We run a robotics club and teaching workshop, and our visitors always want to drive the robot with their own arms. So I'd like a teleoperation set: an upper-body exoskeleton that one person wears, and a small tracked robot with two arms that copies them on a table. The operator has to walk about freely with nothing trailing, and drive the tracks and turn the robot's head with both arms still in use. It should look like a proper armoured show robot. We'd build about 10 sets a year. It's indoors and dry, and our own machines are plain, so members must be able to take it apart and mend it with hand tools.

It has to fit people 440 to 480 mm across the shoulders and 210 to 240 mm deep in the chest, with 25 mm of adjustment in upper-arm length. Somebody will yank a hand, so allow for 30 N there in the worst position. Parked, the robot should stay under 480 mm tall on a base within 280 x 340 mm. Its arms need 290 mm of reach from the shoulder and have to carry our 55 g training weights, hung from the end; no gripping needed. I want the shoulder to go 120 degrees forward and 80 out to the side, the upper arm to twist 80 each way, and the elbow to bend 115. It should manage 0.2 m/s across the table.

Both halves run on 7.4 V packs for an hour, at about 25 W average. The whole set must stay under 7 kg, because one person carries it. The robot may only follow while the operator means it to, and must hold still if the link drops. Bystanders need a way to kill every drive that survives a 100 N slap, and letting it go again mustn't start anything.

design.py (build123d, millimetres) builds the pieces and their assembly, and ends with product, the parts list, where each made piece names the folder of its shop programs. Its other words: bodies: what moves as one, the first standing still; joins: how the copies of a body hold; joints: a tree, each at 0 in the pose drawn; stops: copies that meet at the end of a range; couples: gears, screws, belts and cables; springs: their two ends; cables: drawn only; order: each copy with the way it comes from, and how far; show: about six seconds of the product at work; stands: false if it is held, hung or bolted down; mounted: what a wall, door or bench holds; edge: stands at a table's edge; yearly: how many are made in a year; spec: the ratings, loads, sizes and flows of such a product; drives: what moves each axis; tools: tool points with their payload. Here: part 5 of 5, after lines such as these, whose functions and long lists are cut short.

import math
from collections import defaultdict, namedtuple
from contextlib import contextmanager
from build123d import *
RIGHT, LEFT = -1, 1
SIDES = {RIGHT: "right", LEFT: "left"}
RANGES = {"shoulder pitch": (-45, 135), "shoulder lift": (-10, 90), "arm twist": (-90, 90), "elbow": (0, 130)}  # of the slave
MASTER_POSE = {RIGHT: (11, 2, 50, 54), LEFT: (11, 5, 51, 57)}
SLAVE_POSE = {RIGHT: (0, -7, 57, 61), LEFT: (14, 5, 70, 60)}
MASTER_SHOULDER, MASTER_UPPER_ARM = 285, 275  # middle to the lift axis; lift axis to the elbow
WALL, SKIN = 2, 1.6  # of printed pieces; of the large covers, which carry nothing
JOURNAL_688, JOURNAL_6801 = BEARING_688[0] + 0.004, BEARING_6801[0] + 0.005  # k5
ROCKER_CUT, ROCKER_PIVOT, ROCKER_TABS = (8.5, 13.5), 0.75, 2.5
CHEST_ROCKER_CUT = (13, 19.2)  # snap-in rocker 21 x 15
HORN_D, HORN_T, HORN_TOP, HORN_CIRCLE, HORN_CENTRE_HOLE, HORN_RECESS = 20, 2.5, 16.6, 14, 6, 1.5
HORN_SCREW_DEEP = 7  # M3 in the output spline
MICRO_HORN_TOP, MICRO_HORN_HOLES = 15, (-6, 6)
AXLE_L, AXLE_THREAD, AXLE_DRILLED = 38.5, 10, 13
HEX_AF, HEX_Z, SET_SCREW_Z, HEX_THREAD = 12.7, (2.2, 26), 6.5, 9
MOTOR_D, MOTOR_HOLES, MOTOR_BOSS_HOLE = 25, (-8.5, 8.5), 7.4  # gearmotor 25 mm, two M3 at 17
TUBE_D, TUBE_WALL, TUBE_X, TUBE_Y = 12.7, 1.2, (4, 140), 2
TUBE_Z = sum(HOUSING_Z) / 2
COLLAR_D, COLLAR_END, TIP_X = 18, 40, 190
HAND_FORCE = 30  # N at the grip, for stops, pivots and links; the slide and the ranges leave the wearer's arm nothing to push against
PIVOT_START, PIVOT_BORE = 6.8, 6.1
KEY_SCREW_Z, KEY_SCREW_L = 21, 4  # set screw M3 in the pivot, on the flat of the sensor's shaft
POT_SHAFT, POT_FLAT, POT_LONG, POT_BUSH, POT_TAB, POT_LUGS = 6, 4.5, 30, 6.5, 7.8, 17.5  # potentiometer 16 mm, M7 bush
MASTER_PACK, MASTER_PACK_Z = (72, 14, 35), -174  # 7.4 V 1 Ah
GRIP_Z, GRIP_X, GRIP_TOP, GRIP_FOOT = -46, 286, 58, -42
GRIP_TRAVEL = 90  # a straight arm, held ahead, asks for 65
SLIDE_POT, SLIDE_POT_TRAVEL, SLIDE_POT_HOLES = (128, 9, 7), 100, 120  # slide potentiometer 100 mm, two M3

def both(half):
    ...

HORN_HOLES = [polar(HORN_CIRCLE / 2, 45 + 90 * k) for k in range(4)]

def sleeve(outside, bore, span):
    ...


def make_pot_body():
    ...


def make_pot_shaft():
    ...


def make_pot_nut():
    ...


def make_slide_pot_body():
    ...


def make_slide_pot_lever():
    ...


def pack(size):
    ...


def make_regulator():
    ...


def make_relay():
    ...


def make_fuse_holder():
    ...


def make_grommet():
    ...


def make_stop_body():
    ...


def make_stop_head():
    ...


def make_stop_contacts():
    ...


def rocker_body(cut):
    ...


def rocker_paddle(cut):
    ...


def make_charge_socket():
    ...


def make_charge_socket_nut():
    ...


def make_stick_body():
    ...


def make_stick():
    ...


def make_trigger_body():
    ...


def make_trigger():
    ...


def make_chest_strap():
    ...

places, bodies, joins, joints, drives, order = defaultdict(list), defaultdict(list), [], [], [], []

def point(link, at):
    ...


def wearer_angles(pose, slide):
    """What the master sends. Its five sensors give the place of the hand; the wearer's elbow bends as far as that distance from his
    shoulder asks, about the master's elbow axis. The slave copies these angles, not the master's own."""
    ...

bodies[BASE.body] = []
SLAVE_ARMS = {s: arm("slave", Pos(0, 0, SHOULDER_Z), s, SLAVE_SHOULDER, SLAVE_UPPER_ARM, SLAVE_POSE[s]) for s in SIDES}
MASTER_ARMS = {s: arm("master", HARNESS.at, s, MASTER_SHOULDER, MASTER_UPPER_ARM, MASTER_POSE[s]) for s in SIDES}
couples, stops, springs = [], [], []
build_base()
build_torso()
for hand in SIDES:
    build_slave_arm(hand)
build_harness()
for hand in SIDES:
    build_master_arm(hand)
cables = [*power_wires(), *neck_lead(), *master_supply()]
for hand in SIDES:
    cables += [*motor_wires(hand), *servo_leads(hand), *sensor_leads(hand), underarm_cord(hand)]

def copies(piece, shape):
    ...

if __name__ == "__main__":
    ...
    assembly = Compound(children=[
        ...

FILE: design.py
        *copies("Master battery", pack(MASTER_PACK)),  # Master battery
        *copies("Regulator", make_regulator()),  # Regulator
        *copies("Relay", make_relay()),  # Relay
        *copies("Fuse holder", make_fuse_holder()),  # Fuse holder
        *copies("Control fuse holder", make_fuse_holder()),  # Control fuse holder
        *copies("Charge socket", make_charge_socket()),  # Charge socket
        *copies("Charge socket nut", make_charge_socket_nut()),  # Charge socket nut
        *copies("Grommet", make_grommet()),  # Grommet
        *copies("Stop button", make_stop_body()),  # Stop button
        *copies("Stop button head", make_stop_head()),  # Stop button head
        *copies("Stop button nut", sleeve(20, 16, (-WALL - 4, -WALL))),  # Stop button nut
        *copies("Stop button contacts", make_stop_contacts()),  # Stop button contacts
        *copies("Rocker switch", rocker_body(ROCKER_CUT)),  # Rocker switch
        *copies("Rocker", rocker_paddle(ROCKER_CUT)),  # Rocker
        *copies("Chest switch", rocker_body(CHEST_ROCKER_CUT)),  # Chest switch
        *copies("Chest switch rocker", rocker_paddle(CHEST_ROCKER_CUT)),  # Chest switch rocker
        *copies("Potentiometer", make_pot_body()),  # Potentiometer
        *copies("Potentiometer shaft", make_pot_shaft()),  # Potentiometer shaft
        *copies("Potentiometer nut", make_pot_nut()),  # Potentiometer nut
        *copies("Slide potentiometer", make_slide_pot_body()),  # Slide potentiometer
        *copies("Slide potentiometer lever", make_slide_pot_lever()),  # Slide potentiometer lever
        *copies("Thumb stick base", make_stick_body()),  # Thumb stick base
        *copies("Thumb stick", make_stick()),  # Thumb stick
        *copies("Trigger switch", make_trigger_body()),  # Trigger switch
        *copies("Trigger", make_trigger()),  # Trigger
        *copies("Chest strap", make_chest_strap()),  # Chest strap
    ])


def made(name, finish, material="PA12", **more):
    return {name: {"folder": name.lower().replace(" ", "_"), "material": material, "finish": finish, **more}}


def pair(name, finish):
    return made(f"{name} right", finish) | made(f"{name} left", finish)


def unit(name, material, finish, grams, **more):
    return {"bought": name, "material": material, "finish": finish, "grams": grams, **more}


def thread(d, pitch, start, end, male=False):
    return {"male": male, "d": d, "pitch": pitch, "from": list(start), "to": list(end)}


def mirror_move(right, left, seconds, others=None):
    """The wearer brings the master's right and left arm to these four angles and this slide, and the slave copies his arms."""
    move = {}
    for s, goal in ((RIGHT, right), (LEFT, left)):
        *pose, slide = goal or (*MASTER_POSE[s], 0)
        move[f"master {SIDES[s]} grip slide"] = slide
        for half, angles, drawn in (("master", pose, MASTER_POSE[s]), ("slave", wearer_angles(pose, slide) if goal else SLAVE_POSE[s], SLAVE_POSE[s])):
            move |= {f"{half} {SIDES[s]} {joint}": round(angle) - start for joint, angle, start in zip(RANGES, angles, drawn)}
    return {"move": move | (others or {}), "seconds": seconds}


BLUE, BLACK, CHARCOAL, WHITE, GREY, OLIVE, RED = "#1478e6 paint", "black paint", "#26262b paint", "white paint", "#aeb0ba paint", "#7d8b62 paint", "#b01212 paint"
BLACK_ANODISED = "#1c1c1e anodised aluminium"
SHOULDER_SERVO = "hobby servo standard 60 g, digital, 270 deg, 2 N m, with potentiometer and disc horn"
ARM_SERVO = "hobby servo standard 55 g, metal gears, 270 deg, 1 N m, with potentiometer and disc horn"
MICRO_SERVO = "hobby servo micro 13 g, metal gears, 0.18 N m, with potentiometer and bar horn"
GEARMOTOR = "gear motor 25 mm, 6 V, 100 rpm, 75:1, 0.8 N m stall, with suppression capacitors"
IDLER = "flanged ball bearing F693, 3 x 8 x 4"
POTENTIOMETER = "rotary potentiometer 16 mm, 10k linear, D shaft 30, M7"
SLIDE_POTENTIOMETER = "slide potentiometer 100 mm, mono, 10k linear"
STOP_BUTTON = "latching mushroom stop button for a 16 mm hole, 1 NC, 5 A"
ROCKER_SWITCH = "miniature snap-in rocker switch, red, on-off, 3 A"
CHEST_SWITCH = "snap-in rocker switch 21 x 15, black, on-off, 6 A"
CHARGE_SOCKET = "insulated DC panel socket 5.5 x 2.1, M8 x 1, 3 A"
THUMB_STICK = "thumb joystick 17 mm, two 10k potentiometers and push switch, spring centred"
PUSH_BUTTON = "momentary push button 12 mm, 24 V 0.1 A"
KEY_THREAD = [thread(3, 0.5, (JOURNAL_6801 / 2, 0, KEY_SCREW_Z), (PIVOT_BORE / 2, 0, KEY_SCREW_Z))]
HORN_THREADS = [thread(3, 0.5, (x, y, HORN_TOP), (x, y, HORN_TOP - HORN_T)) for x, y in HORN_HOLES]
HORN_THREADS.append(thread(3, 0.5, (0, 0, HORN_TOP - HORN_RECESS), (0, 0, HORN_TOP - HORN_RECESS - HORN_SCREW_DEEP)))

product = {
    "name": "Upper-body teleoperation exoskeleton with tracked two-arm slave robot",
    "yearly": 10,
    "pieces": {
        **made("Chassis", "#9a7b2c anodised aluminium", "aluminium 5052-H32"),
        **made("Axle", "aluminium", "aluminium 6061-T6", threads=[thread(4, 0.7, (0, 0, 0), (0, 0, AXLE_THREAD))]),
        **made("Wheel", BLACK),
        **made("Sprocket", BLACK),
        **made("Sprocket hub", "aluminium", "aluminium 6061-T6", threads=[thread(4, 0.7, (0, 0, HEX_Z[1]), (0, 0, HEX_Z[1] - HEX_THREAD)), thread(3, 0.5, (0, HEX_AF / 2, SET_SCREW_Z), (0, 2, SET_SCREW_Z))]),
        **made("Battery tray", BLACK),
        **made("Hull front", BLACK),
        **made("Hull rear", BLACK),
        **made("Column", CHARCOAL),
        **made("Chest side", WHITE),
        **made("Chest top", BLACK),
        **made("Chest shell", OLIVE),
        **made("Chest back", OLIVE),
        **made("Head", BLACK),
        **made("Visor", GREY),
        **made("Barrel mount", "#c9ab55 paint"),
        **made("Barrel", "#44572f paint"),
        **made("Sight", WHITE),
        **made("Hub", "white plastic", "acetal (POM)"),
        **made("Shoulder hub", "white plastic", "acetal (POM)"),
        **made("Horn cup", "white plastic", "acetal (POM)"),
        **made("Bearing retainer", BLACK_ANODISED, "aluminium 5052-H32"),
        **made("Shoulder horn bracket", "#3c3c40 anodised aluminium", "aluminium 5052-H32"),
        **made("Shoulder idler bracket", "#3c3c40 anodised aluminium", "aluminium 5052-H32"),
        **made("Elbow fork", BLACK_ANODISED, "aluminium 5052-H32"),
        **pair("Upper arm frame", BLACK),
        **made("Shield", OLIVE),
        **pair("Elbow cradle", BLACK),
        **pair("Forearm spacer", WHITE),
        **pair("Forearm housing", BLACK),
        **pair("Blade", RED),
        **made("Side cover", "white plastic", "ABS"),
        **made("Front cover", "white plastic", "ABS"),
        **made("Tail cap", "#6b7375 paint"),
        **made("Forearm tube", BLACK_ANODISED, "aluminium 6061-T6"),
        **made("Tube collar", WHITE),
        **made("Tip", BLACK),
        **made("Long shroud", GREY),
        **made("Short guard", GREY),
        **made("Under tube", BLACK_ANODISED, "aluminium 6061-T6"),
        **made("Muzzle", GREY),
        **made("Slave board", "green", "FR4"),
        **made("Back plate", BLACK_ANODISED, "aluminium 5052-H32"),
        **made("Cross tube", BLACK_ANODISED, "aluminium 6063-T6"),
        **made("Back pad", "black foam", "foam"),
        **made("Shoulder pad", "black foam", "foam"),
        **made("Chest pad", "black foam", "foam"),
        **made("Battery pad", "black foam", "foam"),
        **pair("Yoke", BLUE),
        **made("Yoke heel", BLACK),
        **pair("Chest plate", BLUE),
        **pair("Strap fitting", BLUE),
        **made("Buckle tongue", BLACK),
        **made("Cord anchor", "#3f8f4a paint"),
        **made("Outrigger", BLACK),
        **made("Back cover", BLACK),
        **made("Master board", "green", "FR4"),
        **made("Pivot", "aluminium", "aluminium 7075-T6", threads=KEY_THREAD),
        **made("Shoulder pivot", "aluminium", "aluminium 7075-T6", threads=KEY_THREAD),
        **made("Sensor plate", BLACK),
        **made("Sensor cap", BLACK),
        **pair("Shoulder bar", CHARCOAL),
        **made("Lift buffer", "black rubber", "rubber"),
        **pair("Shoulder link", BLACK),
        **made("Shoulder housing", BLUE),
        **made("Arm tube", BLACK_ANODISED, "aluminium 6063-T6"),
        **made("Upper arm shell", BLUE),
        **made("Twist link", BLACK),
        **pair("Elbow cheek", BLUE),
        **pair("Forearm beam", "#55565a paint"),
        **made("Grip slider", BLACK_ANODISED, "aluminium 6063-T6"),
        **made("Slide spring", "steel", "spring steel"),
        **pair("Elbow guard", BLUE),
        **pair("Forearm shell", BLUE),
        **made("Black panel", "black plastic", "ABS"),
        **made("Grey panel", "#77787c plastic", "ABS"),
        **pair("Grip", BLACK),
        **made("Grip cap", BLACK),
        "Screw 2.9 x 9.5": {"bought": "TAPPING 2.9x9.5", "finish": "blackened steel"},
        "Screw 2.9 x 13": {"bought": "TAPPING 2.9x13", "finish": "blackened steel"},
        "Screw 2.9 x 19": {"bought": "TAPPING 2.9x19", "finish": "blackened steel"},
        "Screw 2.2 x 9.5": {"bought": "TAPPING 2.2x9.5", "finish": "blackened steel"},
        "Horn screw, thread lock": {"bought": "ISO7380 M3x6"},
        "Motor screw, thread lock": {"bought": "ISO7380 M3x6"},
        "Board screw": {"bought": "ISO7380 M3x6"},
        "Slide sensor screw, thread lock": {"bought": "ISO7380 M3x6"},
        "Mounting screw": {"bought": "ISO7380 M3x8"},
        "Hub screw, thread lock": {"bought": "ISO7380 M3x20"},
        "Shoulder hub screw, thread lock": {"bought": "ISO7380 M3x35"},
        "Axle screw, thread lock": {"bought": "ISO7380 M4x10"},
        "Frame screw": {"bought": "ISO7380 M4x10"},
        "Cross tube screw, thread lock": {"bought": "ISO7380 M4x6"},
        "Neck screw, thread lock": {"bought": "ISO7045 M2x6"},
        "Set screw, thread lock": {"bought": "ISO4026 M3x5"},
        "Sensor set screw, thread lock": {"bought": "ISO4026 M3x4"},
        "Insert": {"bought": "INSERT M4x8"},
        "Clinch nut": {"bought": "CLINCH M3"},
        "Frame nut": {"bought": "CLINCH M4"},
        "Standoff": {"bought": "STANDOFF M3x8"},
        "Circlip": unit("shaft circlip DIN 471 8 x 0.8, groove 7.6 x 0.9", "spring steel", "blackened spring steel", 0.24, flexible=True),
        "Pivot circlip": unit("shaft circlip DIN 471 12 x 1, groove 11.5 x 1.1", "spring steel", "blackened spring steel", 0.5, flexible=True),
        "Bearing 688 outer ring": {"bought": "BEARING 688"},
        "Bearing 688 inner ring": {"bought": "BEARING 688"},
        "Pivot bearing outer ring": {"bought": "BEARING 6801"},
        "Pivot bearing inner ring": {"bought": "BEARING 6801"},
        "Hub bearing outer ring": {"bought": "BEARING 6804"},
        "Hub bearing inner ring": {"bought": "BEARING 6804"},
        "Idler bearing outer ring": unit(IDLER, "bearing steel", "steel", 0.7),
        "Idler bearing inner ring": unit(IDLER, "bearing steel", "steel", 0.3),
        "Shoulder servo": unit(SHOULDER_SERVO, "pa6, glass-filled", "black plastic", 57),
        "Shoulder servo horn": unit(SHOULDER_SERVO, "aluminium", "aluminium", 4, threads=HORN_THREADS),
        "Arm servo": unit(ARM_SERVO, "pa6, glass-filled", "black plastic", 52),
        "Arm servo horn": unit(ARM_SERVO, "aluminium", "aluminium", 4, threads=HORN_THREADS),
        "Neck servo": unit(MICRO_SERVO, "pa6, glass-filled", "black plastic", 12.5),
        "Neck servo horn": unit(MICRO_SERVO, "aluminium", "aluminium", 1.5, threads=[thread(2, 0.4, (x, 0, MICRO_HORN_TOP), (x, 0, 13)) for x in MICRO_HORN_HOLES]),
        "Gearmotor": unit(GEARMOTOR, "steel", "zinc steel", 92, threads=[thread(3, 0.5, (x, 0, 0), (x, 0, -6)) for x in MOTOR_HOLES]),
        "Gearmotor shaft": unit(GEARMOTOR, "steel", "steel", 2),
        "Track": unit("track chain 48 wide, 60 acetal links of 10 mm pitch on stainless pins", "acetal", "#34352e plastic", 150),
        "Slave battery": unit("lithium polymer battery pack 7.4 V 4 Ah, with balancing protection board 30 A, thermistor and XT60 socket", "lithium cells", "dark grey plastic", 215),
        "Battery plug": unit("XT60 plug, two poles, 30 A", "pa6", "yellow plastic", 3.5),
        **dict.fromkeys(("Cable tie", "Loom tie", "Lead tie"), unit("cable tie 2.5 x 100", "pa6", "black plastic", 0.2, flexible=True)),
        "Master battery": unit("lithium polymer battery pack 7.4 V 1 Ah, with balancing protection board, thermistor and charge lead", "lithium cells", "dark grey plastic", 62),
        "Regulator": unit("step-down regulator 6 V 25 A", "aluminium", BLACK_ANODISED, 75),
        "Relay": unit("power relay 30 A, 6 V 25 ohm coil with diode", "pa6", "black plastic", 30),
        "Fuse holder": unit("blade fuse holder with fuse 20 A", "pa6", "black plastic", 12),
        "Control fuse holder": unit("blade fuse holder with fuse 3 A", "pa6", "black plastic", 12),
        "Charge socket": unit(CHARGE_SOCKET, "pa6", "black plastic", 2, threads=[thread(8, 1, (0, 0, 0), (0, 0, -8), male=True)]),
        "Charge socket nut": unit(CHARGE_SOCKET, "nickel brass", "nickel", 0.6, threads=[thread(8, 1, (0, 0, 0), (0, 0, -2))]),
        "Grommet": unit("open rubber grommet, bore 12, groove 16 x 2", "rubber", "black rubber", 1.4, flexible=True),
        "Stop button": unit(STOP_BUTTON, "pa6", "black plastic", 5, threads=[thread(16, 1, (0, 0, -9.5), (0, 0, -0.5), male=True)]),
        "Stop button head": unit(STOP_BUTTON, "pa6", "red plastic", 6),
        "Stop button nut": unit(STOP_BUTTON, "pa6", "grey plastic", 1.5, threads=[thread(16, 1, (0, 0, -6), (0, 0, -2))]),
        "Stop button contacts": unit(STOP_BUTTON, "pa6", "grey plastic", 5),
        "Rocker switch": unit(ROCKER_SWITCH, "pa6", "black plastic", 1.6),
        "Rocker": unit(ROCKER_SWITCH, "pa6", "#7a1518 plastic", 0.4),
        "Chest switch": unit(CHEST_SWITCH, "pa6", "black plastic", 2.8),
        "Chest switch rocker": unit(CHEST_SWITCH, "pa6", "black plastic", 0.9),
        "Potentiometer": unit(POTENTIOMETER, "zinc steel", "zinc steel", 6.5, threads=[thread(7, 0.75, (0, 0, 1), (0, 0, POT_BUSH), male=True)]),
        "Potentiometer shaft": unit(POTENTIOMETER, "aluminium", "aluminium", 2.2),
        "Potentiometer nut": unit(POTENTIOMETER, "nickel brass", "nickel", 0.8, threads=[thread(7, 0.75, (0, 0, 2), (0, 0, 4.5))]),
        "Slide potentiometer": unit(SLIDE_POTENTIOMETER, "zinc steel", "zinc steel", 11.5, threads=[thread(3, 0.5, (x, 0, -1), (x, 0, 0)) for x in both(SLIDE_POT_HOLES / 2)]),
        "Slide potentiometer lever": unit(SLIDE_POTENTIOMETER, "pom", "black plastic", 0.5),
        "Thumb stick base": unit(THUMB_STICK, "zinc steel", "zinc steel", 7),
        "Thumb stick": unit(THUMB_STICK, "abs", "black plastic", 1.5),
        "Trigger switch": unit(PUSH_BUTTON, "pa6", "black plastic", 2.5),
        "Trigger": unit(PUSH_BUTTON, "pa6", "black plastic", 0.6),
        "Chest strap": unit("hook-and-loop webbing strap 25 x 280", "fabric", "#1c24b4 fabric", 8),
    },
    "bodies": dict(bodies),
    "joins": joins,
    "joints": joints,
    "stops": stops,
    "springs": springs,
    "couples": couples,
    "drives": drives,
    "tools": [{"on": f"Tip-{k}", "at": list(point(SLAVE_ARMS[s][3], (TIP_X, TUBE_Y, TUBE_Z))), "payload_kg": 0.055} for k, s in enumerate(SIDES, 1)],
    "cables": cables,
    "order": order,
    "stands": False,  # true of the master, which is worn; the slave stands and drives on its own tracks
    "mounted": ["Chassis-1", "Back plate-1"],  # neither is bolted down: the table carries the slave, the wearer the master
    "edge": [-0.31, 0.95, 300],
    "show": [
        mirror_move((44, 0, 23, 53, 0), (45, -5, 26, 49, 0), 1, {"left trigger": 2, "right trigger": 2, "left track": 200, "right track": 200}),
        mirror_move((90, 17, 2, 0, 30), (28, 0, 28, 82, 0), 1, {"head pan": -35}),
        mirror_move((28, 0, 28, 82, 0), (100, 5, 11, 0, 50), 1, {"head pan": 50}),
        mirror_move((50, 50, 1, 74, 0), (111, 37, 25, 69, 0), 1, {"head pan": 7, "left track": 560, "right track": -160}),
        mirror_move(None, (78, -10, 40, 41, 0), 1, {"head pan": 25}),
        mirror_move(None, None, 1, {"head pan": 0, "left trigger": 0, "right trigger": 0}),
    ],
    "spec": {
        "grams": 5200, "volts": 7.4, "watts": 25, "run_hours": 1,
        "loads": [
            *[{"joint": f"master {SIDES[s]} {joint}", "newton_metres": HAND_FORCE * (GRIP_X + GRIP_TRAVEL + (MASTER_UPPER_ARM if "shoulder" in joint else 0)) / 1000} for s in SIDES for joint in RANGES],
            {"on": "Stop button head-1", "newtons": 100, "way": [0, 0, -1]},
        ],
    },
}
